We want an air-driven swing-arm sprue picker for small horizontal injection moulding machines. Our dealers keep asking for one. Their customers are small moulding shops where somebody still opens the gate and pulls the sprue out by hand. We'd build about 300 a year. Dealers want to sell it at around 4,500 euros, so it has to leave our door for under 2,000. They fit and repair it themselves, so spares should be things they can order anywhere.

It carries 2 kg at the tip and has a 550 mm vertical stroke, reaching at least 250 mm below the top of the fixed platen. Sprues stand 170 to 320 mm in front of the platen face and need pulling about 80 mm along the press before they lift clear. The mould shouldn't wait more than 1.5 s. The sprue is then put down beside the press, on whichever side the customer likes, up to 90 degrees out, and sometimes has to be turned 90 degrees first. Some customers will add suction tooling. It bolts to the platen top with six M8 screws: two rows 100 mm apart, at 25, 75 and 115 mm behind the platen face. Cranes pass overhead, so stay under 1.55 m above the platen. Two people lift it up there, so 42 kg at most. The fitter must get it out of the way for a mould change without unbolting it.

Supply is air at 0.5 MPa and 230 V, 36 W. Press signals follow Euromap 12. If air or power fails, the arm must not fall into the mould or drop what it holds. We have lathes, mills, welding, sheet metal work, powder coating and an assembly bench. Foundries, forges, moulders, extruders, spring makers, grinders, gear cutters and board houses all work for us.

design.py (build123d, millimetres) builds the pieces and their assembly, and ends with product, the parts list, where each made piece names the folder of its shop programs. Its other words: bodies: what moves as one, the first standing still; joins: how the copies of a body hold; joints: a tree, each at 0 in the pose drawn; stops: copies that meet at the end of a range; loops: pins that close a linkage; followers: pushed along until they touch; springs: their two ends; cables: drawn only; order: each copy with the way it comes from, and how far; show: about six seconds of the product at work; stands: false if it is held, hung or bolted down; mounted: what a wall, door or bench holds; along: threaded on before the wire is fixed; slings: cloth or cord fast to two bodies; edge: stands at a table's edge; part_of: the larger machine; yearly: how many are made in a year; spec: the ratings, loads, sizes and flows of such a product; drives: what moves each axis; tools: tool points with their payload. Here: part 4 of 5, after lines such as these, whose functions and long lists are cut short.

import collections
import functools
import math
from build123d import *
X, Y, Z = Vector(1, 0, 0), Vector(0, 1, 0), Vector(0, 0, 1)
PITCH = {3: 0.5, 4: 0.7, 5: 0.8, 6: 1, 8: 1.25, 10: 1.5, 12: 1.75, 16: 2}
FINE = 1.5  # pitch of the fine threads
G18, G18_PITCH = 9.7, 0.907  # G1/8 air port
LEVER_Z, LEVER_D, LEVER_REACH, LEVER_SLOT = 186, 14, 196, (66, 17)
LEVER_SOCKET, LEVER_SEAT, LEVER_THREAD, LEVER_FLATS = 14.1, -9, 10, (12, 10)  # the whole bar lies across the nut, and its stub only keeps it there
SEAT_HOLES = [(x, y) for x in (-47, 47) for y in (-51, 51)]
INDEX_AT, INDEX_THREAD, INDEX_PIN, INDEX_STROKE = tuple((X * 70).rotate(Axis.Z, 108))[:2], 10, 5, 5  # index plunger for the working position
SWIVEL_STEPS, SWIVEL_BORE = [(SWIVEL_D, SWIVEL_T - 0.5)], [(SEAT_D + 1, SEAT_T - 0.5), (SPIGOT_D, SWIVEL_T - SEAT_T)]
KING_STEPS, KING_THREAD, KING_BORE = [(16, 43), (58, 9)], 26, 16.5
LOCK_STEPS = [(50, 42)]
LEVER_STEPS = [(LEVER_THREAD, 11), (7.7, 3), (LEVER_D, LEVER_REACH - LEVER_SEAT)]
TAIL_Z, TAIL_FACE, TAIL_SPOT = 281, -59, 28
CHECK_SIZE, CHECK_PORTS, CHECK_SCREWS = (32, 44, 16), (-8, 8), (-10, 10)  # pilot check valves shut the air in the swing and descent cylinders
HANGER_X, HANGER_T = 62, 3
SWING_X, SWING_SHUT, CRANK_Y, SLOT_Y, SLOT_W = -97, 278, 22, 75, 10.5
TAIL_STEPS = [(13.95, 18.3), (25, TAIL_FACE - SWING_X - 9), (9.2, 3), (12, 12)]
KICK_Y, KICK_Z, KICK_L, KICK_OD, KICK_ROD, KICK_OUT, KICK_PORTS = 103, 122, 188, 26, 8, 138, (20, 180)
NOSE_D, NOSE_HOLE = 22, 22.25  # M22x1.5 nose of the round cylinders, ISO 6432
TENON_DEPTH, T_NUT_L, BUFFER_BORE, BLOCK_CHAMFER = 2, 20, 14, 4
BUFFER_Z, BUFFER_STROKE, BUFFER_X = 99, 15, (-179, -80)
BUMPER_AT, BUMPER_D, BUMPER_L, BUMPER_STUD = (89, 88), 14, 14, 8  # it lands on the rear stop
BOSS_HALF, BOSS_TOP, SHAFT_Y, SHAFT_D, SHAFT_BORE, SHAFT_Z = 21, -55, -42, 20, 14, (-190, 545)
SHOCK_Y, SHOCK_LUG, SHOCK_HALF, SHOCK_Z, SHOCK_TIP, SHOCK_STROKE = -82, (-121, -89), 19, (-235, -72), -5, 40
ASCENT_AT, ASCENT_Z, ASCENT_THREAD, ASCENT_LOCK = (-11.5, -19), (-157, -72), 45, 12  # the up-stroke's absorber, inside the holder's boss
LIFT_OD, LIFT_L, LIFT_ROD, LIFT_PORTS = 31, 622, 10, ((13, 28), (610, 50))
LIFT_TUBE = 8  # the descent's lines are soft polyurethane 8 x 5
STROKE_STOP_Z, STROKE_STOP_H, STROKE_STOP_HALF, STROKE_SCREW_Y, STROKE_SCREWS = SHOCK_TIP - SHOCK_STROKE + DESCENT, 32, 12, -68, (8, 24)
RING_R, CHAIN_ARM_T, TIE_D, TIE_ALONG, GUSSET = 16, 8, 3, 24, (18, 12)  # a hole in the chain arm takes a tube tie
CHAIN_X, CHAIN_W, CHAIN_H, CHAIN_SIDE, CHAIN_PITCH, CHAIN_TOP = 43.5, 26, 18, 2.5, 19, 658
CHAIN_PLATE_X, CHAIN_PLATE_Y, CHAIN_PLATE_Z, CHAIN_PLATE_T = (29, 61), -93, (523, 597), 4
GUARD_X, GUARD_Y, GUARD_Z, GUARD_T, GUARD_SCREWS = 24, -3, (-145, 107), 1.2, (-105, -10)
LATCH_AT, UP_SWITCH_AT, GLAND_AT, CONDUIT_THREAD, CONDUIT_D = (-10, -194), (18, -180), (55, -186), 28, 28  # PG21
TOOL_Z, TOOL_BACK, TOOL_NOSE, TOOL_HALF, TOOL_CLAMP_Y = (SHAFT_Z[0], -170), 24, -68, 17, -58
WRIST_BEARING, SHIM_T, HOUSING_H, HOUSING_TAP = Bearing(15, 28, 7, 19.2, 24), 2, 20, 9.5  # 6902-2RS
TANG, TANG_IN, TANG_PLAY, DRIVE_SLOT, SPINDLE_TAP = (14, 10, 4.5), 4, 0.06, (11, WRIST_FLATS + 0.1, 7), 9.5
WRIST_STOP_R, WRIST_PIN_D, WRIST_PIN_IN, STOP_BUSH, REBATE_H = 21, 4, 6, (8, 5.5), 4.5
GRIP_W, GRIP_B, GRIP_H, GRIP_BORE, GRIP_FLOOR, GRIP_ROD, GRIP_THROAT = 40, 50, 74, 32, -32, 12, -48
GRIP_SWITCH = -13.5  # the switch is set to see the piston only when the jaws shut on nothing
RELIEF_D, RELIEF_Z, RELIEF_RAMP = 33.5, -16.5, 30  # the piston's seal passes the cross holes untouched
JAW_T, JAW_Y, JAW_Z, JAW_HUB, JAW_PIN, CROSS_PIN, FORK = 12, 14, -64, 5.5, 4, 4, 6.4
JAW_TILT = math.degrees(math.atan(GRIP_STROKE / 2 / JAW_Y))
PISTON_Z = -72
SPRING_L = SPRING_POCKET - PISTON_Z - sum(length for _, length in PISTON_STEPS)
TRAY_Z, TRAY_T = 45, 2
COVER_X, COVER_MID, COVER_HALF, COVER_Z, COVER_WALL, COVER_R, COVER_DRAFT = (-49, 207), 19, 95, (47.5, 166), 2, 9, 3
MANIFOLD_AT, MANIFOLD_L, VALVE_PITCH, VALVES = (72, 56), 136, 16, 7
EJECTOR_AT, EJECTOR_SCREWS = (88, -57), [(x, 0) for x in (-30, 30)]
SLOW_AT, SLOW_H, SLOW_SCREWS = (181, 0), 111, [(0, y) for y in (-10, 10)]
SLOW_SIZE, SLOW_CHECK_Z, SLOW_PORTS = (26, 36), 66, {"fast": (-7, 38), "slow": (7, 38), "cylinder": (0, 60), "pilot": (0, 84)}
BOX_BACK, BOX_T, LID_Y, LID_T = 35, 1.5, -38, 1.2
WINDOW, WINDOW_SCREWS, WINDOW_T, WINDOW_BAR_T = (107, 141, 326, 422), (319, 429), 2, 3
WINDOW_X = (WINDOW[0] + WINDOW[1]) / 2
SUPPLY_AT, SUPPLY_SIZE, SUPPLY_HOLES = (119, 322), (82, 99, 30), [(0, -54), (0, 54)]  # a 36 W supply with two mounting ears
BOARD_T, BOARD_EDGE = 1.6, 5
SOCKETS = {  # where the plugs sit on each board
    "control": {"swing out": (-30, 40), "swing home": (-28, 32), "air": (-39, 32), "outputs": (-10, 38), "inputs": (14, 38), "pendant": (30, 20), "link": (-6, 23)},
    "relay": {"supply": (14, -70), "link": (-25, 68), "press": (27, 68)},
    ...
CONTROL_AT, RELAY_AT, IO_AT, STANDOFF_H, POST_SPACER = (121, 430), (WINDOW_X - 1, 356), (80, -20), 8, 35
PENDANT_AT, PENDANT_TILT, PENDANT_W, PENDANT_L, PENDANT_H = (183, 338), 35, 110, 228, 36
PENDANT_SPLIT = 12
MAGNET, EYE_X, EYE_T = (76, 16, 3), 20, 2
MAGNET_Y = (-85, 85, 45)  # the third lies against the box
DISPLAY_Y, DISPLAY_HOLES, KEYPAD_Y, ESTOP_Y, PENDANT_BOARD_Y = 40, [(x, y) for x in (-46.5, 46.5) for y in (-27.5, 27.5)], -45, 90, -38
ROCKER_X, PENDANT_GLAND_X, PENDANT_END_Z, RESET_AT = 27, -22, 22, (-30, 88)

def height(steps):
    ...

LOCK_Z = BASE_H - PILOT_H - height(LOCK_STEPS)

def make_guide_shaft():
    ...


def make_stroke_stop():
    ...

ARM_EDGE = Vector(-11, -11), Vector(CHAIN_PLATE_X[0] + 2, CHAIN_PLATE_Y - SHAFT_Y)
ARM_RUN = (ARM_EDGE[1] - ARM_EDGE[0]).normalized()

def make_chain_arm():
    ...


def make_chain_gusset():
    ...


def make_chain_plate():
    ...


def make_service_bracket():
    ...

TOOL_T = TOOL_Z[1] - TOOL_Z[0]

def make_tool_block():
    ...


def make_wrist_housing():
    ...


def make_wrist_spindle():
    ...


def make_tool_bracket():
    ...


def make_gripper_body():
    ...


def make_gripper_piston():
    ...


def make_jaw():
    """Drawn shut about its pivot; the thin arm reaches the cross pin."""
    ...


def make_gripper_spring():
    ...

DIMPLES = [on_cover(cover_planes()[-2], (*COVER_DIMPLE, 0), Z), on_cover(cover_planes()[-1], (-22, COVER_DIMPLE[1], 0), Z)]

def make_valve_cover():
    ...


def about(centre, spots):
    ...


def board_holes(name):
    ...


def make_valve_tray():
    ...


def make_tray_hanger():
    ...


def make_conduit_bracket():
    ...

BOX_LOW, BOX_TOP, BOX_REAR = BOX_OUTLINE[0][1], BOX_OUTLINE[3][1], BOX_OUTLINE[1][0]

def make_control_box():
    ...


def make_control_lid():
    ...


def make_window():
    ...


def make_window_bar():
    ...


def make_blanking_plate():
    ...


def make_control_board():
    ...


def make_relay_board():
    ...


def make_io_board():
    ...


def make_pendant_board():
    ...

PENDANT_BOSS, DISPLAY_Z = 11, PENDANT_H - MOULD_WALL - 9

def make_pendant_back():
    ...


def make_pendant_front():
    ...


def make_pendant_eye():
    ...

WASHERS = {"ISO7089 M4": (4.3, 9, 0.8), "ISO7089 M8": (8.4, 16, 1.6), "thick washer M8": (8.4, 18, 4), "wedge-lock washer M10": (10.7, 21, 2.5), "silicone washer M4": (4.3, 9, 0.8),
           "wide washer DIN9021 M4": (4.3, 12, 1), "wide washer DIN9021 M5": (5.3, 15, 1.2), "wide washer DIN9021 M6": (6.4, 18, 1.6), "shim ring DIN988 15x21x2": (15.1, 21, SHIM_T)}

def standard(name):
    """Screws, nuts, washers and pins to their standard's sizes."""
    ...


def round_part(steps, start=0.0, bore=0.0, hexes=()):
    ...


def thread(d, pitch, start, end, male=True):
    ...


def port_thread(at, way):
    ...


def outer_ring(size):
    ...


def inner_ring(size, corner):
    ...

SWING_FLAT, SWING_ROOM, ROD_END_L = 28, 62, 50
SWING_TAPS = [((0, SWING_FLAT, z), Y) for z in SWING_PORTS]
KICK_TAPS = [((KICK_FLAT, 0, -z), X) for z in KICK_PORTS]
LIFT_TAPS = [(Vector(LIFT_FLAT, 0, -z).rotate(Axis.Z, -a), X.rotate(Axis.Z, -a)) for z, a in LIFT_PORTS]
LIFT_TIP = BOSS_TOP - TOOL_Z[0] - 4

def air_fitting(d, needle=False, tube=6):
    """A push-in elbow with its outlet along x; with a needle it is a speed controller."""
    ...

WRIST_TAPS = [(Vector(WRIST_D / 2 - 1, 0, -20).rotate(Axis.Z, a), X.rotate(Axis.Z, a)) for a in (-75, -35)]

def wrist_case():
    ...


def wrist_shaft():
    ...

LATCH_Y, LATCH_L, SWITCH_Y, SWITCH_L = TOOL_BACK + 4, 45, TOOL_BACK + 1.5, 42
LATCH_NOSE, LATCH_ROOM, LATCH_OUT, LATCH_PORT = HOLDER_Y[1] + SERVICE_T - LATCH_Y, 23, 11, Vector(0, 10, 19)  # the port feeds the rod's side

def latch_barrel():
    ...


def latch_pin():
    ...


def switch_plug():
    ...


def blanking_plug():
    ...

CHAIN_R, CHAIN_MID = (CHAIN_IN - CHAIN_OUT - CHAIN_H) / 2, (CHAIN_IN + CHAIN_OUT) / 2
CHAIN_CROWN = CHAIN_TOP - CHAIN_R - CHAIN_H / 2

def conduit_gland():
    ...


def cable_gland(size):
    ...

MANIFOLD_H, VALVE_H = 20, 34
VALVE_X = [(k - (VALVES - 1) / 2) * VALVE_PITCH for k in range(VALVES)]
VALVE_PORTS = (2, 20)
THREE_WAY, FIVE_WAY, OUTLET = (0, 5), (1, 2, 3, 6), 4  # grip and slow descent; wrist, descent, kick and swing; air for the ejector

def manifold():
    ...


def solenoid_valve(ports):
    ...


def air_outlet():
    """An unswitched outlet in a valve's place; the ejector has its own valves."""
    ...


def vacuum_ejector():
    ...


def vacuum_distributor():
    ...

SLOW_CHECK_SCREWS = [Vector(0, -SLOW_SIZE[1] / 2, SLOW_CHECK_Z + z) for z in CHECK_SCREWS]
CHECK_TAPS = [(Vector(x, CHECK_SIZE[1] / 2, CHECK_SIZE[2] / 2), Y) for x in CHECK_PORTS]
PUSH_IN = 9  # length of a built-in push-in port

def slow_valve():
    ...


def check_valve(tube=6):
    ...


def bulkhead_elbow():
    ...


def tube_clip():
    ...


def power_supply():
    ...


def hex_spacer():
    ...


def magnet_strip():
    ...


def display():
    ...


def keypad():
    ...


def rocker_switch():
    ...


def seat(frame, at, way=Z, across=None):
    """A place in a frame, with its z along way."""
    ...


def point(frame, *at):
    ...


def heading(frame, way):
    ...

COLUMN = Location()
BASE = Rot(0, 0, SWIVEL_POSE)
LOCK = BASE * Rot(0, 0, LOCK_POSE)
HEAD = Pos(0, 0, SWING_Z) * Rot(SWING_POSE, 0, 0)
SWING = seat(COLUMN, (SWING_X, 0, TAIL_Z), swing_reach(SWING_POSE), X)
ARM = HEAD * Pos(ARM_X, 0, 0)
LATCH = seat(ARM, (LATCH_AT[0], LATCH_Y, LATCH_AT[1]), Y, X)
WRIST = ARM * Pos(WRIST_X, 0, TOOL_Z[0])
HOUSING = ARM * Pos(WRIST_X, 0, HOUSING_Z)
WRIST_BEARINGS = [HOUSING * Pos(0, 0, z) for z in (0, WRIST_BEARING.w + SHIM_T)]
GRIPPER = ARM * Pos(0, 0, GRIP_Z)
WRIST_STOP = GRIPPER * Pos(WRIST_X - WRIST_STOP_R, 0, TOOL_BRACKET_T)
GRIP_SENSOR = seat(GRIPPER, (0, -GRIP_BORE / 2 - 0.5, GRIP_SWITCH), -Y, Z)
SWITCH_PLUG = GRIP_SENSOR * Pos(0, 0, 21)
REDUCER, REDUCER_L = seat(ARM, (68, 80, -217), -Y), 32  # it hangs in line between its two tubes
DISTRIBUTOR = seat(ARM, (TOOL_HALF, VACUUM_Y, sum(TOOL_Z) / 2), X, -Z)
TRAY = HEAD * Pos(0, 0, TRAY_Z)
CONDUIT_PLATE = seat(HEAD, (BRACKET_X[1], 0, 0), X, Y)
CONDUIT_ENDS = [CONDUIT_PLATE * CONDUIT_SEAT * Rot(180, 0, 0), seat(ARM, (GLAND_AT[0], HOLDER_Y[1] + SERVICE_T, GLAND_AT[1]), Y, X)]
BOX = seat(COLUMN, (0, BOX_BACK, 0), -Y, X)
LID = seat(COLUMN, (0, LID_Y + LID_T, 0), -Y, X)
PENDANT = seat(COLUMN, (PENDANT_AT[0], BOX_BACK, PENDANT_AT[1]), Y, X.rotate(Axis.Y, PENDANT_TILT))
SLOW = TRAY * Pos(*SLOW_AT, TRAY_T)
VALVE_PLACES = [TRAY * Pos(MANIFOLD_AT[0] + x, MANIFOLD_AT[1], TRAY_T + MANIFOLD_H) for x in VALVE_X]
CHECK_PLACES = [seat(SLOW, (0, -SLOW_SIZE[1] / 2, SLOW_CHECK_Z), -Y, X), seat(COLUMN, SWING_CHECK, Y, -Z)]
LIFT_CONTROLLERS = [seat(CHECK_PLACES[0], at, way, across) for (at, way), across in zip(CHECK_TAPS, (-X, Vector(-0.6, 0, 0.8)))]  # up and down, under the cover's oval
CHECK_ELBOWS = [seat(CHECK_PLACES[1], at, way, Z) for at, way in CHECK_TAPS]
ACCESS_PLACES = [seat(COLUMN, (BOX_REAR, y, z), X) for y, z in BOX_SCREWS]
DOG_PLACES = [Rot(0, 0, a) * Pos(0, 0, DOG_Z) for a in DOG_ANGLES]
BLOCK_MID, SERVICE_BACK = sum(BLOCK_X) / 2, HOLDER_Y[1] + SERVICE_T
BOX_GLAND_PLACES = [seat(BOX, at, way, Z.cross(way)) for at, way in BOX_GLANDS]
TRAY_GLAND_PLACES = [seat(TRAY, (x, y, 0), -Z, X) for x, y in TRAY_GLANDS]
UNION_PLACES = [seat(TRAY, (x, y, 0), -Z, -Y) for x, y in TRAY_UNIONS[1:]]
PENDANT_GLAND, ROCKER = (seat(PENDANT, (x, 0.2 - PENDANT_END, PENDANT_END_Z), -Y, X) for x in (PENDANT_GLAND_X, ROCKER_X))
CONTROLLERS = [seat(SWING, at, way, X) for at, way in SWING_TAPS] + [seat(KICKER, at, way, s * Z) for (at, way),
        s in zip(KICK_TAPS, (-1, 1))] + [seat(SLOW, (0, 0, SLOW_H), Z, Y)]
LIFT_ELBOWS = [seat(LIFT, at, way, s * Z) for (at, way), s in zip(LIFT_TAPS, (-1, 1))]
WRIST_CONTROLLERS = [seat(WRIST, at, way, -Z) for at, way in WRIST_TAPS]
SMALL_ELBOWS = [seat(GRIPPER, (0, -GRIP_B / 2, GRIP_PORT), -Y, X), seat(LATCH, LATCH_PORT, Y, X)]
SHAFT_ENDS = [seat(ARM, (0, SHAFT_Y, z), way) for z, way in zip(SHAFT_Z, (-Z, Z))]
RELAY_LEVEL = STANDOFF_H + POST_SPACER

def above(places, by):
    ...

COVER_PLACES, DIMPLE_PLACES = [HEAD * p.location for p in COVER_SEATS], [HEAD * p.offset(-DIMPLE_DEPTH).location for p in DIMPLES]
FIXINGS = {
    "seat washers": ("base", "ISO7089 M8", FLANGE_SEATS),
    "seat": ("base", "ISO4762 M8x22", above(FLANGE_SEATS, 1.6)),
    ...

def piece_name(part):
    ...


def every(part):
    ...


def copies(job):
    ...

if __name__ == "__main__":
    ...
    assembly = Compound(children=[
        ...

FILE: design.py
        seat(ARM, (0, SERVICE_BACK, 0), -Y, X) * make_service_bracket(),  # Service bracket-1
        LATCH * latch_barrel(),  # Latch cylinder-1
        LATCH * latch_pin(),  # Latch pin-1
        seat(ARM, (UP_SWITCH_AT[0], SWITCH_Y, UP_SWITCH_AT[1]), Y) * round_part(((12, SWITCH_L - 6), (9, 6))),  # Arm-up switch-1
        ARM * Pos(0, SHAFT_Y, SHAFT_Z[0]) * make_guide_shaft(),  # Guide shaft-1
        *[place * round_part(((SHAFT_BORE, 10), (18, 1.5)), -10, 12.5) for place in SHAFT_ENDS],  # End bush
        ARM * Pos(0, SHAFT_Y, STROKE_STOP_Z) * make_stroke_stop(),  # Stroke stop-1
        ARM * Pos(0, SHAFT_Y, SHAFT_Z[1] - CHAIN_ARM_T) * make_chain_arm(),  # Chain arm-1
        seat(ARM, (0, CHAIN_PLATE_Y, 0), -Y, X) * make_chain_plate(),  # Chain plate-1
        seat(ARM, ARM_EDGE[1] + Vector(0, SHAFT_Y, SHAFT_Z[1] - CHAIN_ARM_T), Z.cross(ARM_RUN), -ARM_RUN) * make_chain_gusset(),  # Chain gusset-1
        ARM * Pos(0, 0, TOOL_Z[0]) * make_tool_block(),  # Tool block-1
        DISTRIBUTOR * vacuum_distributor(),  # Vacuum distributor-1
        WRIST * wrist_case(),  # Wrist actuator-1
        WRIST * wrist_shaft(),  # Wrist shaft-1
        HOUSING * make_wrist_housing(),  # Wrist housing-1
        *[place * outer_ring(WRIST_BEARING) for place in WRIST_BEARINGS],  # Wrist bearing outer ring
        *[place * inner_ring(WRIST_BEARING, 0.3) for place in WRIST_BEARINGS],  # Wrist bearing inner ring
        HOUSING * Pos(0, 0, -SHIM_T - TANG_IN) * make_wrist_spindle(),  # Wrist spindle-1
        WRIST_STOP * round_part((STOP_BUSH,), 0, WRIST_PIN_D),  # Stop bush-1
        REDUCER * round_part(((11, REDUCER_L / 2), (9, REDUCER_L / 2))),  # Tube reducer-1
        GRIPPER * make_tool_bracket(),  # Tool bracket-1
        GRIPPER * make_gripper_body(),  # Gripper body-1
        GRIPPER * Pos(0, 0, PISTON_Z) * make_gripper_piston(),  # Gripper piston-1
        GRIPPER * Pos(0, 0, -SPRING_L) * make_gripper_spring(),  # Gripper spring-1
        *[GRIPPER * Rot(0, 0, a) * Pos(0, JAW_Y, JAW_Z) * Rot(2 * JAW_TILT, 0, 0) * make_jaw() for a in (0, 180)],  # Jaw
        GRIP_SENSOR * round_part(((5, 20), (8, 8))),  # Grip switch-1
        SWITCH_PLUG * switch_plug(),  # Switch plug-1
        TRAY * make_valve_tray(),  # Valve tray-1
        seat(HEAD, (HANGER_X, 0, 0), X, Y) * make_tray_hanger(),  # Tray hanger-1
        CONDUIT_PLATE * make_conduit_bracket(),  # Conduit bracket-1
        HEAD * make_valve_cover(),  # Valve cover-1
        TRAY * Pos(*MANIFOLD_AT, TRAY_T) * manifold(),  # Manifold-1
        *[VALVE_PLACES[k] * solenoid_valve(VALVE_PORTS) for k in FIVE_WAY],  # Solenoid valve
        *[VALVE_PLACES[k] * solenoid_valve(VALVE_PORTS[:1]) for k in THREE_WAY],  # Three-way valve
        VALVE_PLACES[OUTLET] * air_outlet(),  # Air outlet-1
        TRAY * Pos(*EJECTOR_AT, TRAY_T) * vacuum_ejector(),  # Vacuum ejector-1
        SLOW * slow_valve(),  # Slow-down valve-1
        CHECK_PLACES[0] * check_valve(LIFT_TUBE),  # Arm check valve-1
        CHECK_PLACES[1] * check_valve(),  # Pilot check valve-1
        TRAY * Pos(*IO_AT, STANDOFF_H) * make_io_board(),  # IO board-1
        *[place * tube_clip() for place in above(DIMPLE_PLACES, -COVER_WALL)],  # Tube clip
        *[place * bulkhead_elbow() for place in UNION_PLACES],  # Bulkhead elbow
        *[place * air_fitting(G18, True) for place in CONTROLLERS],  # Speed controller
        *[place * air_fitting(G18, True, LIFT_TUBE) for place in LIFT_CONTROLLERS],  # Arm speed controller
        *[place * air_fitting(5, True) for place in WRIST_CONTROLLERS],  # Wrist speed controller
        *[place * air_fitting(G18, tube=LIFT_TUBE) for place in LIFT_ELBOWS],  # Arm elbow
        *[place * air_fitting(G18) for place in CHECK_ELBOWS],  # Elbow
        *[place * air_fitting(5) for place in SMALL_ELBOWS],  # Small elbow
        *[place * conduit_gland() for place in CONDUIT_ENDS],  # Conduit gland
        *[place * cable_gland(16) for place in BOX_GLAND_PLACES + TRAY_GLAND_PLACES],  # Cable gland
        BOX * make_control_box(),  # Control box-1
        *[place * blanking_plug() for place in ACCESS_PLACES],  # Blanking plug
        LID * make_control_lid(),  # Control lid-1
        LID * Pos(WINDOW_X, sum(WINDOW_SCREWS) / 2, -WINDOW_T) * make_window(),  # Window-1
        LID * Pos(WINDOW_X, sum(WINDOW_SCREWS) / 2, -WINDOW_T - WINDOW_BAR_T) * make_window_bar(),  # Window bar-1
        Pos(0, 0, BOX_LOW - LID_T) * make_blanking_plate(),  # Blanking plate-1
        BOX * Pos(*SUPPLY_AT, STANDOFF_H) * power_supply(),  # Power supply-1
        BOX * Pos(*CONTROL_AT, STANDOFF_H) * make_control_board(),  # Control board-1
        *[BOX * Pos(x, z, STANDOFF_H) * hex_spacer() for x, z in about(RELAY_AT, board_holes("relay"))],  # Hex spacer
        BOX * Pos(*RELAY_AT, RELAY_LEVEL) * make_relay_board(),  # Relay board-1
        PENDANT * make_pendant_back(),  # Pendant back-1
        PENDANT * make_pendant_front(),  # Pendant front-1

        PENDANT * Pos(EYE_X, PENDANT_L / 2, PENDANT_SPLIT - EYE_T) * make_pendant_eye(),  # Pendant eye-1
        *[PENDANT * Pos(0, y, 0) * magnet_strip() for y in MAGNET_Y],  # Magnet
        PENDANT * Pos(0, PENDANT_BOARD_Y, PENDANT_BOSS) * make_pendant_board(),  # Pendant board-1
        PENDANT * Pos(0, DISPLAY_Y, DISPLAY_Z) * display(),  # Display-1
        PENDANT * Pos(0, KEYPAD_Y, PENDANT_H) * keypad(),  # Keypad-1
        PENDANT * Pos(0, ESTOP_Y, PENDANT_H) * round_part(((15, 10), (16, 12), (22, 4), (12, 6), (30, 9)), -22),  # Stop button-1
        PENDANT * Pos(*RESET_AT, PENDANT_H) * round_part(((10, 6), (12, 11), (14, 1.5), (9, 1.5)), -17),  # Reset button-1
        ROCKER * rocker_switch(),  # Power switch-1
        PENDANT_GLAND * cable_gland(12),  # Pendant gland-1
        *every("CLINCH M3"),  # Clinch nut M3
        *every("CLINCH M4"),  # Clinch nut M4
        *every("DIN923 M6x4"),  # Slotted shoulder screw M6x4
        *every("ISO7040 M8"),  # Nylon-insert nut M8
        *every("ISO10642 M4x12"),  # Countersunk screw M4x12
        *every("ISO10642 M5x20"),  # Countersunk screw M5x20
        *every("ISO10642 M8x45"),  # Countersunk screw M8x45
        *every("ISO2338 4x12"),  # Dowel 4x12
        *every("ISO2338 4x26"),  # Dowel 4x26
        *every("ISO2338 5x16"),  # Dowel 5x16
        *every("ISO2338 6x14"),  # Dowel 6x14
        *every("ISO4017 M6x20"),  # Hex bolt M6x20
        *every("ISO4026 M4x6"),  # Set screw M4x6
        *every("ISO4032 M10"),  # Nut M10
        *every("ISO4032 M4"),  # Nut M4
        *every("ISO4035 M10x1"),  # Thin nut M10x1
        *every("ISO4035 M10x1.25"),  # Thin nut M10x1.25
        *every("ISO4035 M12x1"),  # Thin nut M12x1
        *every("ISO4035 M12x1.25"),  # Thin nut M12x1.25
        *every("ISO4035 M12x1.5"),  # Thin nut M12x1.5
        *every("ISO4035 M14x1.5"),  # Thin nut M14x1.5
        *every("ISO4035 M16x1.5"),  # Thin nut M16x1.5
        *every("ISO4035 M20x1.5"),  # Thin nut M20x1.5
        *every("ISO4035 M5x0.5"),  # Thin nut M5x0.5
        *every("ISO4762 M10x25"),  # Cap screw M10x25
        *every("ISO4762 M4x16"),  # Cap screw M4x16
        *every("ISO4762 M4x25"),  # Cap screw M4x25
        *every("ISO4762 M4x60"),  # Cap screw M4x60
        *every("ISO4762 M4x8"),  # Cap screw M4x8
        *every("ISO4762 M5x10"),  # Cap screw M5x10
        *every("ISO4762 M5x12"),  # Cap screw M5x12
        *every("ISO4762 M5x25"),  # Cap screw M5x25
        *every("ISO4762 M5x8"),  # Cap screw M5x8
        *every("ISO4762 M6x12"),  # Cap screw M6x12
        *every("ISO4762 M6x16"),  # Cap screw M6x16
        *every("ISO4762 M6x20"),  # Cap screw M6x20
        *every("ISO4762 M6x25"),  # Cap screw M6x25
        *every("ISO4762 M6x30"),  # Cap screw M6x30
        *every("ISO4762 M6x40"),  # Cap screw M6x40
        *every("ISO4762 M6x45"),  # Cap screw M6x45
        *every("ISO4762 M8x22"),  # Cap screw M8x22
        *every("ISO4762 M8x25"),  # Cap screw M8x25
        *every("ISO4762 M8x30"),  # Cap screw M8x30
        *every("ISO4762 M8x35"),  # Cap screw M8x35
        *every("ISO7045 M3x6"),  # Pan screw M3x6
        *every("ISO7045 M3x8"),  # Pan screw M3x8
        *every("ISO7045 M4x16"),  # Pan screw M4x16
        *every("ISO7045 M4x8"),  # Pan screw M4x8
        *every("ISO7089 M4"),  # Washer M4
        *every("ISO7089 M8"),  # Washer M8
        *every("ISO7380 M3x5"),  # Button screw M3x5
        *every("ISO7380 M4x12"),  # Button screw M4x12
        *every("ISO7380 M4x6"),  # Button screw M4x6
        *every("ISO7380 M4x8"),  # Button screw M4x8
        *every("ISO7380 M5x12"),  # Button screw M5x12
        *every("ISO7380 M5x16"),  # Button screw M5x16
        *every("ORING 28x2"),  # O-ring 28x2
        *every("ORING 9x1.5"),  # O-ring 9x1.5
        *every("STANDOFF M3x8"),  # Standoff M3x8
        *every("STUD M4x12"),  # Stud M4x12
        *every("TAPPING 2.9x9.5"),  # Tapping screw 2.9x9.5
        *every("brass-tipped set screw M5x10"),  # Brass-tipped set screw M5x10
        *every("conduit lock nut PG21"),  # Conduit nut PG21
        *every("nose nut M22x1.5"),  # Nose nut M22x1.5
        *every("shim ring DIN988 15x21x2"),  # Shim ring 15x21x2
        *every("silicone washer M4"),  # Soft washer M4
        *every("thick washer M8"),  # Thick washer M8
        *every("wedge-lock washer M10"),  # Lock washer M10
        *every("weld stud M4x10"),  # Weld stud M4x10
        *every("wide washer DIN9021 M4"),  # Wide washer M4
        *every("wide washer DIN9021 M5"),  # Wide washer M5
        *every("wide washer DIN9021 M6"),  # Wide washer M6
    ])


# ---------------------------------------------------------------- product
def made(folder, material, finish, *threads):
    return {"folder": folder, "material": material, "finish": finish, **({"threads": list(threads)} if threads else {})}


def bought(name, finish, material, grams, *threads):
    return {"bought": name, "finish": finish, "material": material, "grams": grams, **({"threads": list(threads)} if threads else {})}


def along(d, pitch, z0, z1, male=True):
    return thread(d, pitch, (0, 0, z0), (0, 0, z1), male)


def numbered(name, *numbers):
    return [f"{name}-{n}" for n in numbers]


def ones(*names):
    return [f"{name}-1" for name in names]


def put(frame, way, travel, *names):
    return {"put": list(names), "from": heading(frame, way), "travel": travel}


def insert(name, places, first=1, travel=20):
    """Copies that each go in along their own axis."""
    return [put(place, Z, travel, f"{name}-{first + k}") for k, place in enumerate(places)]


def fit(*jobs, way=1, travel=None):
    """Steps for standard parts, each along its own axis."""
    steps = []
    for job in jobs:
        part, ways = FIXINGS[job][1], {}
        for name, place in zip(copies(job), FIXINGS[job][2]):
            ways.setdefault(tuple(heading(place, way * Z)), []).append(name)
        steps += [{"put": names, "from": list(w), "travel": travel or standard(part).bounding_box().size.Z + 6} for w, names in ways.items()]
    return steps


def reach_in(job, lift, sides):
    """Steps for screws that come in from the side before they go home."""
    return [{"put": [name], "path": [heading(place, Z * lift), side]} for name, place, side in zip(copies(job), FIXINGS[job][2], sides)]


def group(name, first, *steps):
    return {"group": name, "steps": [{"put": first}, *steps]}


def joint(name, kind, on, moves, frame, at, way, span=None, **more):
    return {"name": name, "type": kind, "on": on, "moves": moves, "at": point(frame, *at), "axis": heading(frame, way), **({"range": list(span)} if span else {}), **more}


WHITE, BLACK, ANODISED, ZINC = "#ecece8 paint", "blackened steel", "#1c1c1e anodised", "zinc steel"
ALU, CAST, MILD, SHEET = "aluminium 6061-T6", "aluminium A356", "mild steel S235", "steel DC01"
TURNED, C45, ALLOY, SHAFTING = "free-cutting steel 11SMnPb30", "steel C45", "alloy steel 42CrMo4", "hardened shaft steel"
SWING_UNIT = "air cylinder 50 x 85, double acting, pivot eye, cushioned, 1 MPa"
KICK_UNIT, LIFT_UNIT = "air cylinder 20 x 90, double acting, long rod, cushioned, 1 MPa", "air cylinder 25 x 550, double acting, cushioned, 1 MPa"
INDEX_UNIT = "spring index plunger M10x1, pin 5, with rest position"
WRIST_UNIT = "vane rotary air actuator size 30, 100 degrees, 1.8 N m"
LATCH_UNIT = "pin air cylinder 12 x 9, retracted by air on the rod side, extended by a 16 N spring"  # it springs out at 0.17 MPa; the loaded arm sinks only under 0.12
BUFFER_UNIT, SHOCK_UNIT = "shock absorber M14 x 15, spring return", "shock absorber M20 x 40, spring return"
ASCENT_UNIT, MAIN_UNIT = "shock absorber M14 x 15, 20 J, short body, spring return", "sealed deep-groove ball bearing 6006-2RS, 30 x 55 x 13"
FILTER_UNIT = "air filter-regulator G1/4 with gauge and soft-start and exhaust solenoid valve 24 V 2 W"
VALVE_UNIT = "manifold with four 5/2 solenoid valves, one with two coils, two 3/2, one normally open with a supply check, and an unswitched outlet, 650 l/min, 24 V 0.5 W"
PLATED = [FIXINGS[job][1] for job in ("seat", "column", "dogs", "height", "band", "kick rod", "stroke stop")]

PIECES = {
    "Foot": made("foot", MILD, WHITE), "Post": made("post", MILD, WHITE), "Base flange": made("base_flange", MILD, WHITE),
    "Swivel seat": made("swivel_seat", C45, BLACK),
    "Swivel plate": made("swivel_plate", C45, BLACK, thread(INDEX_THREAD, 1, (*INDEX_AT, SWIVEL_BORE[0][1]), (*INDEX_AT, height(SWIVEL_BORE)), False)),
    "Dog": made("dog", MILD, BLACK), "Stop post": made("stop_post", TURNED, BLACK),
    "King bolt": made("king_bolt", C45, BLACK, along(16, 2, 0, KING_THREAD)),
    "Lock nut": made("lock_nut", TURNED, ZINC, along(16, 2, 0, height(LOCK_STEPS), False),
                     thread(LEVER_THREAD, PITCH[LEVER_THREAD], (LEVER_SEAT, 0, LEVER_Z - LOCK_Z), (-LOCK_STEPS[0][0] / 2, 0, LEVER_Z - LOCK_Z), False)),
    "Lock lever": made("lock_lever", TURNED, ZINC, along(LEVER_THREAD, PITCH[LEVER_THREAD], 0, LEVER_STEPS[0][1])),
    "Column": made("column", CAST, WHITE, thread(12, 1.75, (TAIL_FACE, 0, TAIL_Z), (TAIL_FACE + 15, 0, TAIL_Z), False)),
    "Bearing cap": made("bearing_cap", TURNED, BLACK), "Swing shaft": made("swing_shaft", ALLOY, "steel"), "Bearing spacer": made("bearing_spacer", MILD, "steel"),
    "Shaft collar": made("shaft_collar", MILD, BLACK), "End washer": made("end_washer", C45, BLACK),
    "Tail pin": made("tail_pin", ALLOY, BLACK, along(12, 1.75, height(TAIL_STEPS[:3]), height(TAIL_STEPS))), "Crank pin": made("crank_pin", ALLOY, BLACK),
    "Swing bracket": made("swing_bracket", ALU, WHITE),
    "Beam": {**made("beam", "aluminium 6063-T6", "aluminium"), "set": True}, "Track rod": made("track_rod", SHAFTING, "chrome"),
    "End cap": made("end_cap", "ABS", "#e6e3d3 plastic"), "Rear stop": made("rear_stop", TURNED, BLACK),
    "Carriage": made("carriage", ALU, ANODISED), "Roller bush": made("roller_bush", C45, BLACK), "Eccentric bush": made("eccentric_bush", C45, BLACK),
    "Nose plate": made("nose_plate", ALU, "aluminium"), "Kick block": made("kick_block", ALU, "aluminium"),
    "Arm holder": made("arm_holder", CAST, WHITE, thread(20, FINE, (0, SHOCK_Y, SHOCK_LUG[0]), (0, SHOCK_Y, SHOCK_LUG[1]), False),
                       thread(BUFFER_BORE, FINE, (*ASCENT_AT, BOSS_TOP - ASCENT_THREAD), (*ASCENT_AT, BOSS_TOP), False)),
    "Bushing sleeve": made("bushing_sleeve", ALU, "aluminium"), "Cylinder band": made("cylinder_band", ALU, ANODISED),
    "Guide shaft": made("guide_shaft", SHAFTING, "chrome"), "Stroke stop": made("stroke_stop", ALU, "aluminium"),
    "Chain arm": made("chain_arm", MILD, WHITE), "Chain plate": made("chain_plate", MILD, WHITE), "Chain gusset": made("chain_gusset", MILD, WHITE),
    "Chain guide": made("chain_guide", SHEET, WHITE), "Chain guard": made("chain_guard", SHEET, WHITE),
    "Service bracket": made("service_bracket", "stainless steel 304", "stainless steel"), "Tool block": made("tool_block", ALU, ANODISED, along(LIFT_ROD, 1.25, 0, TOOL_T, False)),
    "Wrist housing": made("wrist_housing", ALU, ANODISED), "Wrist spindle": made("wrist_spindle", "stainless steel 303", "stainless steel"),
    "Tool bracket": made("tool_bracket", ALU, "aluminium"),
    "Gripper body": made("gripper_body", ALU, ANODISED, thread(5, 0.5, (0, -GRIP_B / 2, GRIP_SWITCH), (0, -RELIEF_D / 2, GRIP_SWITCH), False)),
    "Gripper piston": made("gripper_piston", "stainless steel 303", "stainless steel"), "Gripper spring": made("gripper_spring", "spring steel", "steel"),
    "Jaw": made("jaw", ALLOY, BLACK),
    "Valve tray": made("valve_tray", SHEET, WHITE), "Tray hanger": made("tray_hanger", MILD, BLACK), "Conduit bracket": made("conduit_bracket", "stainless steel 304", "stainless steel"),
    "Valve cover": made("valve_cover", "ABS", "#efeff0 plastic"),
    "Control box": made("control_box", SHEET, WHITE), "Control lid": made("control_lid", SHEET, WHITE), "Window": made("window", "acrylic", "clear"),
    "Window bar": made("window_bar", SHEET, BLACK), "Blanking plate": made("blanking_plate", "stainless steel 304", "stainless steel"),
    "Control board": made("control_board", "FR4", "green plastic"), "Relay board": made("relay_board", "FR4", "green plastic"),
    "IO board": made("io_board", "FR4", "green plastic"), "Pendant board": made("pendant_board", "FR4", "green plastic"),
    "Pendant back": made("pendant_back", "ABS", "#d9d6c8 plastic"), "Pendant front": made("pendant_front", "ABS", "#e6e3d3 plastic"),
    "Pendant eye": made("pendant_eye", "stainless steel 304", "stainless steel"),
    "Main bearing outer ring": bought(MAIN_UNIT, "steel", "steel", 78), "Main bearing inner ring": bought(MAIN_UNIT, "steel", "steel", 42),
    "Bearing outer ring": {"bought": "BEARING 6005"}, "Bearing inner ring": {"bought": "BEARING 6005"},
    "Wrist bearing outer ring": {"bought": "BEARING 6902"}, "Wrist bearing inner ring": {"bought": "BEARING 6902"},
    "Shoulder screw": bought("shoulder screw ISO 7379 6 x 10, M5", BLACK, "steel", 6, along(5, 0.8, 0, -9.5)),
    "Key": bought("parallel key DIN 6885 A 8x7x22", "steel", "steel", 9),
    "Index plunger": bought(INDEX_UNIT, BLACK, "steel", 16, along(INDEX_THREAD, 1, 0, 30)), "Index pin": bought(INDEX_UNIT, "black plastic", "steel", 12),
    "Filter regulator": bought(FILTER_UNIT, "aluminium", "aluminium", 480), "Regulator knob": bought(FILTER_UNIT, "black plastic", "plastic", 40),
    "Shut-off valve": bought(FILTER_UNIT, "dark grey plastic", "plastic", 180),
    "Swing cylinder": bought(SWING_UNIT, "stainless steel", "aluminium", 780, *[port_thread(*tap) for tap in SWING_TAPS]),
    "Swing rod": bought(SWING_UNIT, "chrome", "steel", 420, along(12, 1.25, SWING_SHUT - ROD_END_L - 8, SWING_SHUT - ROD_END_L + 14)),
    "Rod end": bought("rod end ISO 12240-4 K 12, M12x1.25 female", BLACK, "steel", 115, along(12, 1.25, -ROD_END_L, 22 - ROD_END_L, False)),
    "Swing switch": bought("reed switch 24 V with clamp band 60", "black plastic", "plastic", 30),
    "T-nut": bought("T-slot nut M6", ZINC, "steel", 8, along(6, 1, 2, -5, False)),
    "Tenon nut": bought("T-slot nut M6 with locating tenon", ZINC, "steel", 10, along(6, 1, 4, -5, False)),
    "Kick cylinder": bought(KICK_UNIT, "aluminium", "aluminium", 170, along(NOSE_D, FINE, 0, 18), *[port_thread(*tap) for tap in KICK_TAPS]),
    "Kick rod": bought(KICK_UNIT, "chrome", "steel", 125, along(5, 0.8, KICK_OUT, KICK_OUT - 11, False)),
    "Kick absorber": bought(BUFFER_UNIT, BLACK, "steel", 80, along(14, FINE, 0, BUFFER_X[0] - BUFFER_X[1] + 10)),
    "Kick absorber plunger": bought(BUFFER_UNIT, "chrome", "steel", 6), "Kick absorber cap": bought(BUFFER_UNIT, "#e0a23c plastic", "plastic", 1),
    "Bumper": bought("urethane bumper 14 x 14, 80 Shore A, with stud M4 x 8", "black rubber", "TPU", 4, along(4, 0.7, 0, -BUMPER_STUD)),
    "Roller": bought("grooved ball-bearing track roller LFR5201-10", "steel", "steel", 75),
    "Ball bushing": bought("linear ball bushing LM20UU", "steel", "steel", 100),
    "End bush": bought("ribbed push-in tube end bush 14 x 12.5", "black plastic", "PA6", 0.6),
    "Descent cylinder": bought(LIFT_UNIT, "aluminium", "aluminium", 560, along(NOSE_D, FINE, 0, 20), *[port_thread(*tap) for tap in LIFT_TAPS]),
    "Descent rod": bought(LIFT_UNIT, "chrome", "steel", 460, along(LIFT_ROD, 1.25, LIFT_TIP - 26, LIFT_TIP)),
    "Descent absorber": bought(SHOCK_UNIT, BLACK, "steel", 290, along(20, FINE, 0, -90)),
    "Descent absorber plunger": bought(SHOCK_UNIT, "chrome", "steel", 25), "Descent absorber cap": bought(SHOCK_UNIT, "#e3c878 plastic", "plastic", 4),
    "Ascent absorber": bought(ASCENT_UNIT, BLACK, "steel", 72, along(BUFFER_BORE, FINE, 0, ASCENT_Z[0] - ASCENT_Z[1])),
    "Ascent absorber plunger": bought(ASCENT_UNIT, "chrome", "steel", 6), "Ascent absorber cap": bought(ASCENT_UNIT, "#e0a23c plastic", "plastic", 1),
    "Hollow lock screw": bought("hollow lock set screw M14x1.5 x 12", BLACK, "steel", 10, along(BUFFER_BORE, FINE, 0, ASCENT_LOCK)),
    "Cable chain": {**bought("plastic cable chain 18 x 26, 21 inside, R48, with end brackets", "black plastic", "PA6", 130), "flexible": True},
    "Latch cylinder": bought(LATCH_UNIT, "aluminium", "aluminium", 38, along(14, FINE, 0, LATCH_NOSE), thread(5, 0.8, LATCH_PORT, LATCH_PORT - Y * 5, False)),
    "Latch pin": bought(LATCH_UNIT, "steel", "steel", 6),
    "Arm-up switch": bought("inductive proximity switch M12, 4 mm on all metals, 24 V", "nickel", "brass", 30, along(12, 1, 0, SWITCH_L - 6)),
    "Grip switch": bought("inductive proximity switch M5, 24 V, with M8 connector", "nickel", "brass", 6, along(5, 0.5, 0, 20), along(8, 1, 20, 28)),
    "Switch plug": bought("angled M8 socket, 3 poles, on its lead", "black plastic", "plastic", 4, along(8, 1, 0, 7, False)),
    "Wrist actuator": bought(WRIST_UNIT, "#2b2b2d paint", "aluminium", 170, *[thread(5, 0.8, at, at - way * 5, False) for at, way in WRIST_TAPS]),
    "Wrist shaft": bought(WRIST_UNIT, "steel", "steel", 40), "Stop bush": bought("urethane buffer sleeve 4 x 8 x 5.5", "black rubber", "TPU", 0.3),
    "Manifold": bought(VALVE_UNIT, "aluminium", "aluminium", 320), "Solenoid valve": bought(VALVE_UNIT, "light grey plastic", "plastic", 85),
    "Three-way valve": bought(VALVE_UNIT, "light grey plastic", "plastic", 80), "Air outlet": bought(VALVE_UNIT, "light grey plastic", "plastic", 30),
    "Pilot check valve": bought("double pilot-operated check valve with manual release, tube 6 to G1/8", "aluminium", "aluminium", 65, *[port_thread(*tap) for tap in CHECK_TAPS]),
    "Arm check valve": bought("double pilot-operated check valve with manual release, tube 8 to G1/8, 480 l/min", "aluminium", "aluminium", 70, *[port_thread(*tap) for tap in CHECK_TAPS]),
    "Vacuum ejector": bought("vacuum ejector with filter, check valve, vacuum switch and normally closed suction and blow-off valves, 24 V", "dark grey plastic", "plastic", 110,
                             *[thread(4, 0.7, (x, y, 0), (x, y, 8), False) for x, y in EJECTOR_SCREWS]),
    "Vacuum distributor": bought("push-in distributor, tube 4 to four plugged ports 4", "black plastic", "plastic", 9),
    "Tube reducer": bought("push-in straight reducer, tube 6 to 4", "black plastic", "plastic", 3),
    "Slow-down valve": bought("air-piloted 3/2 valve G1/8, 700 l/min", "dark grey paint", "aluminium", 210, port_thread((0, 0, SLOW_H), Z),
                              *[thread(4, 0.7, (x, y, 0), (x, y, 8), False) for x, y in SLOW_SCREWS], *[thread(4, 0.7, at, at + Y * 11, False) for at in SLOW_CHECK_SCREWS]),
    "Tube clip": bought("screw-on tube tie mount M4", "white plastic", "PA6", 1, along(4, 0.7, 0, -8, False)),
    "Bulkhead elbow": bought("push-in bulkhead elbow 6, M14", "#e9e6da plastic", "plastic", 18, along(14, FINE, 0, -14)),
    "Speed controller": bought("elbow speed controller G1/8 for tube 6", "#e9e6da plastic", "brass", 18, along(G18, G18_PITCH, 0, -5)),
    "Arm speed controller": bought("elbow speed controller G1/8 for tube 8, 475 l/min, throttling from tube to thread", "#e9e6da plastic", "brass", 22, along(G18, G18_PITCH, 0, -5)),
    "Wrist speed controller": bought("elbow speed controller M5 for tube 4", "#e9e6da plastic", "brass", 7, along(5, 0.8, 0, -3.5)),
    "Elbow": bought("push-in elbow G1/8 for tube 6", "brass", "brass", 12, along(G18, G18_PITCH, 0, -5)),
    "Arm elbow": bought("push-in elbow G1/8 for tube 8", "brass", "brass", 15, along(G18, G18_PITCH, 0, -5)),
    "Small elbow": bought("push-in elbow M5 for tube 4", "#e9e6da plastic", "brass", 4, along(5, 0.8, 0, -3.5)),
    "Conduit gland": bought("conduit gland PG21 for corrugated conduit 28", "black plastic", "PA6", 28, along(CONDUIT_THREAD, 1.588, 0, -11)),
    "Cable gland": bought("cable gland M16x1.5, long thread", "black plastic", "PA6", 7, along(16, FINE, 0, -12)),
    "Pendant gland": bought("cable gland M12x1.5, long thread", "black plastic", "PA6", 4, along(12, FINE, 0, -12)),
    "Blanking plug": bought("snap-in blanking plug for hole 10", "white plastic", "PA6", 0.3),
    "Power supply": bought("enclosed power supply 100-240 V to 24 V 1.5 A, with fuse", "aluminium", "aluminium", 230),
    "Hex spacer": bought("hex spacer M3 x 35, male-female", "brass", "brass", 8, along(3, 0.5, 0, -6), along(3, 0.5, POST_SPACER, POST_SPACER - 8, False)),
    "Magnet": bought("neodymium bar magnet N35, 76 x 16 x 3, epoxy coated", "#c9c6ba plastic", "neodymium", 26),
    "Display": bought("character display module 20 x 4, 5 V", "#40608a plastic", "glass", 70), "Keypad": bought("self-adhesive membrane keypad 4 x 4", "dark grey plastic", "PET", 8),
    "Stop button": bought("emergency stop button 16 mm, two NC contacts, 24 V 3 A", "red plastic", "plastic", 20, along(16, FINE, 0, -12)),
    "Reset button": bought("push button 12 mm, one NO contact, 24 V 1 A", "blue plastic", "plastic", 5, along(12, 1, 0, -11)),
    "Power switch": bought("snap-in rocker switch 19 x 13, 24 V 6 A", "black plastic", "PA6", 5),
    **{piece_name(part): {"bought": part} for _, part, _ in FIXINGS.values()},
    **{piece_name(part): {"bought": part, "finish": ZINC} for part in PLATED},
    **{piece_name(part): bought(f"{part}, {d:g} x {outside:g} x {h:g}", ZINC, "steel", round(0.00617 * (outside ** 2 - d ** 2) * h, 1))
       for part, (d, outside, h) in WASHERS.items() if not part.startswith("ISO")},
    "Shim ring 15x21x2": bought("shim ring DIN 988 15 x 21 x 2", "steel", "steel", 2.6),
    "Soft washer M4": bought("silicone washer 4.3 x 9 x 0.8", "white rubber", "silicone", 0.1),
    "Slotted shoulder screw M6x4": bought("flat-head shoulder screw DIN 923 M6 x 4", ZINC, "steel", 7, along(6, 1, -4, -13)),
    "Brass-tipped set screw M5x10": bought("set screw M5 x 10 with brass tip", BLACK, "steel", 1, along(5, 0.8, 0, -10)),
    "Weld stud M4x10": bought("weld stud ISO 13918 PT M4 x 10", "copper", "steel", 1, along(4, 0.7, 0.8, 10)),
    "Nose nut M22x1.5": bought("cylinder nose nut M22x1.5", ZINC, "steel", 16, along(NOSE_D, FINE, 0, 8, False)),
    "Conduit nut PG21": bought("conduit lock nut PG21", "black plastic", "PA6", 3, along(CONDUIT_THREAD, 1.588, 0, 5, False)),
}

VALVE_COPIES = numbered("Solenoid valve", 1, 2, 3, 4) + numbered("Three-way valve", 1, 2) + ones("Air outlet")
BODIES = {
    "base": ones("Foot", "Post", "Base flange", "Swivel seat", "Stop post", "King bolt", "Shoulder screw"),
    "lock": ones("Lock nut", "Lock lever"),
    "column": ones("Column", "Swivel plate", "Index plunger", "Tail pin", "Main bearing outer ring", "Bearing outer ring", "Filter regulator", "Regulator knob", "Shut-off valve",
                   "Control box", "Control lid", "Window", "Window bar", "Blanking plate", "Power supply", "Control board", "Relay board",
                   "Pendant back", "Pendant front", "Pendant eye", "Pendant board", "Display", "Keypad", "Stop button", "Reset button", "Power switch", "Pendant gland")
    + numbered("Dog", 1, 2) + numbered("Bearing cap", 1, 2) + ones("Pilot check valve") + numbered("Elbow", 1, 2)
    + numbered("Magnet", 1, 2, 3) + numbered("Hex spacer", 1, 2, 3, 4) + numbered("Cable gland", *range(1, 7)) + numbered("Blanking plug", 1, 2, 3),
    "index pin": ones("Index pin"),
    "crank": ones("Crank pin"),
    "swing barrel": ones("Swing cylinder") + numbered("Swing switch", 1, 2) + numbered("Speed controller", 1, 2),
    "swing rod": ones("Swing rod", "Rod end"),
    "head": ones("Swing bracket", "Swing shaft", "Key", "End washer", "Main bearing inner ring", "Bearing inner ring", "Bearing spacer", "Shaft collar", "Beam", "End cap",
                 "Valve tray", "Tray hanger", "Conduit bracket", "Valve cover", "Manifold", "Vacuum ejector", "Slow-down valve", "Arm check valve", "IO board", "Conduit gland")
    + [c for name in ("Track rod", "Tube clip", "Bulkhead elbow", "Arm speed controller") for c in numbered(name, 1, 2)] + VALVE_COPIES + numbered("Cable gland", 7, 8) + ["Speed controller-5"],
    "rear stop": ones("Rear stop", "T-nut"),
    "kick block": ones("Kick block", "Kick rod", "Kick absorber", "Tenon nut"),
    "kick plunger": ones("Kick absorber plunger", "Kick absorber cap"),
    "carriage": ones("Carriage", "Nose plate", "Bumper", "Kick cylinder", "Arm holder", "Bushing sleeve", "Descent cylinder", "Cylinder band", "Descent absorber", "Ascent absorber",
                     "Hollow lock screw", "Chain guide", "Chain guard", "Cable chain", "Service bracket", "Latch cylinder", "Arm-up switch", "Tube reducer")
    + [c for name in ("Roller bush", "Eccentric bush", "Ball bushing", "Arm elbow") for c in numbered(name, 1, 2)]
    + numbered("Roller", 1, 2, 3, 4) + numbered("Speed controller", 3, 4) + ["Small elbow-2", "Conduit gland-2"],
    "descent plunger": ones("Descent absorber plunger", "Descent absorber cap"),
    "ascent plunger": ones("Ascent absorber plunger", "Ascent absorber cap"),
    "latch pin": ones("Latch pin"),
    "arm": ones("Guide shaft", "Descent rod", "Chain arm", "Chain plate", "Chain gusset", "Tool block", "Vacuum distributor", "Wrist actuator", "Wrist housing")
    + [c for name in ("Wrist bearing outer ring", "Wrist speed controller", "End bush") for c in numbered(name, 1, 2)],
    "stroke stop": ones("Stroke stop"),
    "wrist": ones("Wrist shaft", "Wrist spindle", "Stop bush", "Tool bracket", "Gripper body", "Gripper spring", "Grip switch", "Switch plug", "Small elbow")
    + numbered("Wrist bearing inner ring", 1, 2),
    "piston": ones("Gripper piston"), "near jaw": ["Jaw-2"], "far jaw": ["Jaw-1"],
}

ORDER = [
    {"put": ones("Foot")}, put(BASE, Z, 20, "Post-1"), put(BASE, Z, 20, "Base flange-1"),
    group("swivel", ones("Swivel seat"), put(BASE, Z, 30, "Swivel plate-1"), *fit("column pins", way=-1), put(BASE, Z, 70, "King bolt-1"), put(BASE, Z, 25, "Shoulder screw-1"),
          put(BASE, -Z, 35, "Lock nut-1")),
    put(BASE, Z, 55, "@swivel"), *[step for job in ("seat washers", "seat") for step in reach_in(job, 25, [heading(BASE, Y * y) for _, y in SEAT_HOLES])],
    put(LOCK, X, 95, "Lock lever-1"), put(BASE, Z, 30, "Stop post-1"), *fit("stop post"), *[put(place, X, 20, f"Dog-{k + 1}") for k, place in enumerate(DOG_PLACES)], *fit("dogs"),
    put(COLUMN, Z, 20, "Column-1"), *fit("column washers", travel=20), *fit("column", "grease hole"),
    group("index", ones("Index plunger", "Index pin"), *fit("plunger", way=-1, travel=32)), put(COLUMN, Z, 25, "@index"),
    # Each swing bearing is pressed by its inner ring, with the shaft's end backed; the outer rings slide into the column.
    group("shaft", ones("Swing shaft"), put(HEAD, X, 130, *ones("Main bearing outer ring", "Main bearing inner ring"))),
    put(HEAD, -X, 135, "@shaft"), put(HEAD, -X, 45, "Bearing cap-1"), put(HEAD, X, 115, "Bearing spacer-1"),
    put(HEAD, X, 45, *ones("Bearing outer ring", "Bearing inner ring")), put(HEAD, X, 30, "Bearing cap-2"), *fit("caps"), put(HEAD, X, 30, "Shaft collar-1"),
    put(HEAD, X, 25, "Tray hanger-1"), *fit("shaft"),
    put(HEAD, Y, 10, "Key-1"), put(COLUMN, -X, 20, "Tail pin-1"),
    group("track", ones("Beam"), put(HEAD, Z, 15, "Track rod-1"), put(HEAD, -Z, 15, "Track rod-2")),
    group("beam", ones("Swing bracket"), *fit("beam pins"), put(HEAD, -X, 15, "@track"), *fit("beam"), put(HEAD, -X, 40, "Crank pin-1"), *fit("crank slot washer", "crank nut", travel=15),
          put(HEAD, X, 10, "Conduit bracket-1"), *fit("conduit bracket"), *insert("Conduit gland", CONDUIT_ENDS[:1]), *fit("head gland")),
    put(HEAD, -X, 45, "@beam"), put(HEAD, -X, 10, "End washer-1"), *fit("shaft end", "hub"),
    group("swing cylinder", ones("Swing cylinder", "Swing rod"), *[put(SWING, Z, 300, f"Swing switch-{k}") for k in (1, 2)], *fit("rod end", travel=25), put(SWING, Z, 20, "Rod end-1"),
          *insert("Speed controller", CONTROLLERS[:2])),
    put(COLUMN, -X, 25, "@swing cylinder"), *fit("tail washer", "tail", "crank washer", "crank"),
    put(HEAD, -X, 430, "T-nut-1"), put(HEAD, Y, 10, "Rear stop-1"), *fit("rear stop"),
    group("carriage", ones("Carriage"), *fit("guide pins", way=-1), *fit("rollers"), put(ARM, Y, 35, *numbered("Roller bush", 1, 2), *numbered("Eccentric bush", 1, 2)),
          put(ARM, Y, 30, *numbered("Roller", 1, 2, 3, 4)), *fit("roller washers", "roller nuts", travel=15),
          put(ARM, -X, 10, "Nose plate-1"), *fit("nose plate"), put(ARM, X, 15, "Bumper-1"), put(ARM, X, 150, "Kick cylinder-1", "Kick rod-1"),
          *fit("kick nose", travel=140), *insert("Speed controller", CONTROLLERS[2:4], 3)),
    put(HEAD, -X, 460, "@carriage"),
    group("kick block", ones("Kick block"), put(ARM, -X, 70, "Kick absorber-1", "Kick absorber plunger-1", "Kick absorber cap-1"), *fit("buffer", travel=60),
          put(ARM, -Y, 10, "Tenon nut-1"), *fit("block")),
    put(HEAD, -X, 260, "@kick block"), *fit("rod clamp", "kick rod washer", "kick rod"), put(HEAD, -X, 10, "End cap-1"), *fit("end cap"),
    group("gripper", ones("Gripper body"), group("piston", ones("Gripper piston"), {"put": copies("rod seal") + copies("piston seal"), "in_place": "opened"}), put(GRIPPER, Z, 80, "@piston"),
          put(GRIPPER, Y, 30, "Jaw-1"), put(GRIPPER, -Y, 30, "Jaw-2"), *fit("jaw pins"), *fit("cross pin", travel=22), put(GRIPPER, Z, 25, "Gripper spring-1"),
          put(GRIPPER, Z, 10, "Tool bracket-1"), *fit("gripper", "wrist stop"), put(GRIPPER, Z, 10, "Stop bush-1"),
          group("grip switch", ones("Grip switch"), *fit("grip switch", way=-1, travel=15)), put(GRIPPER, -Y, 15, "@grip switch"), put(GRIPPER, -Y, 12, "Switch plug-1"),
          *insert("Small elbow", SMALL_ELBOWS[:1])),
    group("spindle", ones("Wrist housing"), put(ARM, -Z, 10, "Wrist bearing outer ring-1", "Wrist bearing inner ring-1"), *fit("inner shim", travel=16),
          put(ARM, Z, 15, "Wrist bearing outer ring-2", "Wrist bearing inner ring-2"), put(ARM, Z, 30, "Wrist spindle-1"), *fit("outer shim", way=-1),
          put(ARM, -Z, 15, "@gripper"), *fit("spindle")),
    group("tool", ones("Tool block"), put(ARM, -Z, 10, "Wrist actuator-1", "Wrist shaft-1"), put(ARM, -Z, 15, "@spindle"), *fit("wrist"),
          *insert("Wrist speed controller", WRIST_CONTROLLERS), *insert("Vacuum distributor", [DISTRIBUTOR]), *fit("distributor")),
    group("chain bracket", ones("Chain arm"), put(ARM, -Y, 10, "Chain plate-1"), put(ARM, -Z, 20, "Chain gusset-1")),
    group("services", ones("Service bracket"), put(ARM, Y, 30, "Latch cylinder-1", "Latch pin-1"), put(ARM, Y, 20, "Arm-up switch-1"), *fit("latch", "up switch", travel=30),
          *insert("Small elbow", SMALL_ELBOWS[1:], 2), *insert("Conduit gland", CONDUIT_ENDS[1:], 2), *fit("arm gland")),
    group("arm", ones("Arm holder"), put(ARM, -Z, 115, "Ball bushing-2"), put(ARM, -Z, 75, "Bushing sleeve-1"), put(ARM, -Z, 45, "Ball bushing-1"), *fit("keeper washers", "keepers"),
          put(ARM, -Z, 100, *ones("Ascent absorber", "Ascent absorber plunger", "Ascent absorber cap")), put(ARM, Z, 25, "Hollow lock screw-1"),
          put(ARM, Z, 320, "Descent cylinder-1", "Descent rod-1"), *fit("nose lock"), put(ARM, Z, 500, "Cylinder band-1"), *fit("band"),
          {"put": ["Arm elbow-1"], "path": [heading(LIFT_ELBOWS[0], Z * 5.1), heading(ARM, X * 50)]}, *insert("Arm elbow", LIFT_ELBOWS[1:], 2),
          put(ARM, -Z, 120, "Descent absorber-1", "Descent absorber plunger-1", "Descent absorber cap-1"), *fit("shock", travel=90), put(ARM, Z, 140, "Guide shaft-1"),
          *fit("lift rod", way=-1, travel=25),
          put(ARM, -Z, 25, "@tool"), *fit("tool clamp"), put(ARM, Z, 45, "Stroke stop-1"), *fit("stroke stop"), put(ARM, Z, 15, "@chain bracket"), *fit("chain arm"),
          *insert("End bush", SHAFT_ENDS), put(ARM, Y, 25, "@services"), *fit("service bracket"), put(ARM, X, 20, "Tube reducer-1"),
          put(ARM, -Y, 20, "Chain guide-1"), {"put": ones("Cable chain"), "in_place": "opened"}, *fit("chain foot washers", "chain foot"),
          *[step for job in ("chain head washers", "chain head") for step in reach_in(job, 25, [heading(ARM, X * 40)] * 2)],
          put(ARM, -Y, 45, "Chain guard-1"), *fit("guard")),
    put(ARM, -Y, 15, "@arm"), *fit("height washers", "height"),
    group("slow valve", ones("Slow-down valve"), put(TRAY, -Y, 10, "Arm check valve-1"), *fit("descent check"), *insert("Arm speed controller", LIFT_CONTROLLERS),
          *insert("Speed controller", CONTROLLERS[4:], 5)),
    group("valve box", ones("Valve tray"), *fit("tray nuts"), *fit("io standoffs", way=-1), put(TRAY, Z, 25, "Manifold-1", *VALVE_COPIES), *fit("manifold"),
          *insert("Cable gland", TRAY_GLAND_PLACES, 7), *fit("tray glands"), *insert("Bulkhead elbow", UNION_PLACES), *fit("unions"),
          put(TRAY, Z, 20, "IO board-1"), *fit("io board"), put(TRAY, Z, 30, "Vacuum ejector-1"), put(TRAY, Z, 30, "@slow valve"), *fit("ejector and slow valve")),
    put(HEAD, Z, 50, "@valve box"), *fit("tray", "hanger"),
    group("cover", ones("Valve cover"), *[put(HEAD * p.location, -Z, 10, f"Tube clip-{k + 1}") for k, p in enumerate(DIMPLES)], *fit("clip washers", "clips")),
    put(HEAD, Z, 145, "@cover"), *fit("cover washers", "cover"),

    group("swing check", ["Pilot check valve-1"], *insert("Elbow", CHECK_ELBOWS)), put(COLUMN, Y, 80, "@swing check"), *fit("swing check", travel=90),
    put(COLUMN, Y, 10, *ones("Filter regulator", "Regulator knob", "Shut-off valve")), *fit("filter"),
    group("box", ones("Control box"), *fit("box nuts"), *fit("box standoffs", "earth stud", way=-1), put(COLUMN, -Z, 10, "Blanking plate-1"), *fit("blanking plate"), *fit("earth"),
          put(BOX, Z, 70, "Power supply-1", "Control board-1"), *fit("supply", "control board"), *insert("Cable gland", BOX_GLAND_PLACES, travel=13), *fit("box glands", travel=11),
          put(BOX, Z, 30, *numbered("Hex spacer", 1, 2, 3, 4)), put(BOX, Z, 30, "Relay board-1"), *fit("relay board")),
    put(COLUMN, X, 30, "@box"), *fit("box", travel=150), *insert("Blanking plug", ACCESS_PLACES),
    group("lid", ones("Control lid"), *fit("lid stud"), *fit("lid earth", travel=12), put(LID, -Z, 10, "Window-1"), put(LID, -Z, 10, "Window bar-1"), *fit("window")),
    put(LID, Z, 55, "@lid"), *fit("lid"),
    group("pendant face", ones("Pendant front"), put(PENDANT, -Z, 25, "Display-1"), *fit("display"), put(PENDANT, Z, 5, "Keypad-1"),
          put(PENDANT, Z, 25, "Stop button-1", "Reset button-1"), *fit("stop button", "reset button", travel=20),
          put(PENDANT, -Y, 20, "Power switch-1", "Pendant gland-1"), *fit("pendant gland")),
    group("pendant", ones("Pendant back"), put(PENDANT, -Z, 5, *numbered("Magnet", 1, 2, 3)), put(PENDANT, Z, 10, "Pendant board-1", "Pendant eye-1"), *fit("pendant board", "eye"),
          put(PENDANT, Z, 10, "@pendant face"), *fit("pendant")),
    put(PENDANT, Z, 10, "@pendant"),
]


def via(body, frame, *stops):
    """A cable's points (x, y, z, way) in a frame."""
    return [[body, point(frame, *stop[:3]), heading(frame, Vector(stop[3]).normalized())] for stop in stops]


def leave(body, gland, a=0, b=0):
    return via(body, gland, (a, b, -12, Z), (a, b, 21, Z))


def enter(body, gland, a=0, b=0):
    return via(body, gland, (a, b, 21, -Z), (a, b, -12, -Z))


def push_in(body, fitting, size=1.0):
    return via(body, fitting, (19 * size, 0, 10.5 * size, -X))


def socket(board, name, rise, way, dx=0, dy=0):
    """The top of a plug on a board; a negative rise is on its underside."""
    body, frame = {"control": ("column", BOX * Pos(*CONTROL_AT, STANDOFF_H)), "relay": ("column", BOX * Pos(*RELAY_AT, RELAY_LEVEL)),
                   "io": ("head", TRAY * Pos(*IO_AT, STANDOFF_H)), "pendant": ("column", PENDANT * Pos(0, PENDANT_BOARD_Y, PENDANT_BOSS))}[board]
    x, y = SOCKETS[board][name]
    return via(body, frame, (x + dx, y + dy, rise + BOARD_T * (rise > 0), way))


def valve_port(k, y):
    return via("head", VALVE_PLACES[k], (0, y, VALVE_H + 2, Z))


def slow_port(name, way):
    return via("head", SLOW, (-SLOW_SIZE[0] / 2 - PUSH_IN, *SLOW_PORTS[name], way))


def check_inlet(body, place, k):
    return via(body, place, (CHECK_PORTS[k], -CHECK_SIZE[1] / 2 - PUSH_IN, CHECK_SIZE[2] / 2, Y))


def push_out(body, fitting):
    return via(body, fitting, (19, 0, 10.5, X))


CONDUIT_BOW = seat(HEAD, (-190, 325, -60), (-0.8, 0, -0.6), Y)


def conduit(a=0, b=0):
    return via("head", CONDUIT_ENDS[0], (a, b, 13, Z), (a, b, 41, Z)) + via("head", CONDUIT_BOW, (b, -a, 0, Z)) + via("carriage", CONDUIT_ENDS[1], (-b, -a, 41, -Z), (-b, -a, 13, -Z))


def to_arm(a, b):
    """From inside the valve cover, through the conduit, to the foot of the chain guard."""
    return (via("head", HEAD, (-4 + 0.6 * b, 97 + 0.5 * b, 66 - 0.8 * a, (-0.5, 0.7, -0.5))) + via("head", CONDUIT_ENDS[0], (a, b, -11, Z))
            + conduit(a, b) + via("carriage", CONDUIT_ENDS[1], (-b, -a, -11, -Z)))


def to_nose(x, y, level):
    return via("head", HEAD, (x, y, level, -X), (4, 78, 95, (0, 0.4, -1)))


def over_valves(k, y, level):
    return valve_port(k, y) + to_nose(MANIFOLD_AT[0] + VALVE_X[k] - 18, MANIFOLD_AT[1] + y, level)


LANES, LOOP_R = (-8.25, -4, 0.25, 4.5, 8.5), 14  # four tubes of 4 and a lead of 3 lie side by side in the chain


def to_tool(k):
    """Up the guard and the chain in lane k, and down the hollow shaft."""
    x, (a, b, _) = CHAIN_X + LANES[k], Y * SHAFT_Y + (X * 3.6).rotate(Axis.Z, 72 * k - 144)
    down, level = CHAIN_MID - CHAIN_R, SHAFT_Z[1] + 2 + LOOP_R
    return (via("carriage", ARM, (x + 6, 11, GUARD_Z[0], (-0.3, 0, 1)), (x, CHAIN_MID + CHAIN_R, -100, Z), (x, CHAIN_MID + CHAIN_R, 30, Z))
            + via("arm", ARM, (x, CHAIN_MID + CHAIN_R, CHAIN_CROWN, Z), (x, CHAIN_MID, CHAIN_CROWN + CHAIN_R, -Y), (x, down, CHAIN_CROWN, -Z), (x, down, level + LOOP_R, -Z),
                  (x, down + LOOP_R, level, Y), (a + LOOP_R, b, level, -X), (a, b, level - LOOP_R, -Z), (a, b, SHAFT_Z[0] - 2, -Z)))


def to_press(by):
    """Over the pendant and away behind the column."""
    return via("column", COLUMN, (222 + by, 2 + by, 452, (-0.3, 0.2, 1)), (182 + by / 2, 52, 474 + by, (-0.7, 1, 0)), (140 + by, 125, 425, (-0.3, 1, -1)), (120 + by, 190, 380, Y))


def down_box(x, d, low):
    """Over the control box's top edge and down its back, where the valve tray passes when it swings to that side."""
    y = BOX_BACK + 1 + d / 2
    return via("column", COLUMN, (x, y, BOX_TOP, (0, 0.3, -1)), (x, y + 2, low, -Z))


def cable(d, finish, *legs):
    return {"d": d, "finish": finish, "through": [stop for leg in legs for stop in leg]}


LEAD_WIRE, EARTH_WIRE, TUBE, CLEAR_TUBE = "black rubber", "#7fae2e plastic", "black plastic", "#cfc79a plastic"
TERMINALS = SUPPLY_AT[0] + SUPPLY_SIZE[0] / 2 - 7
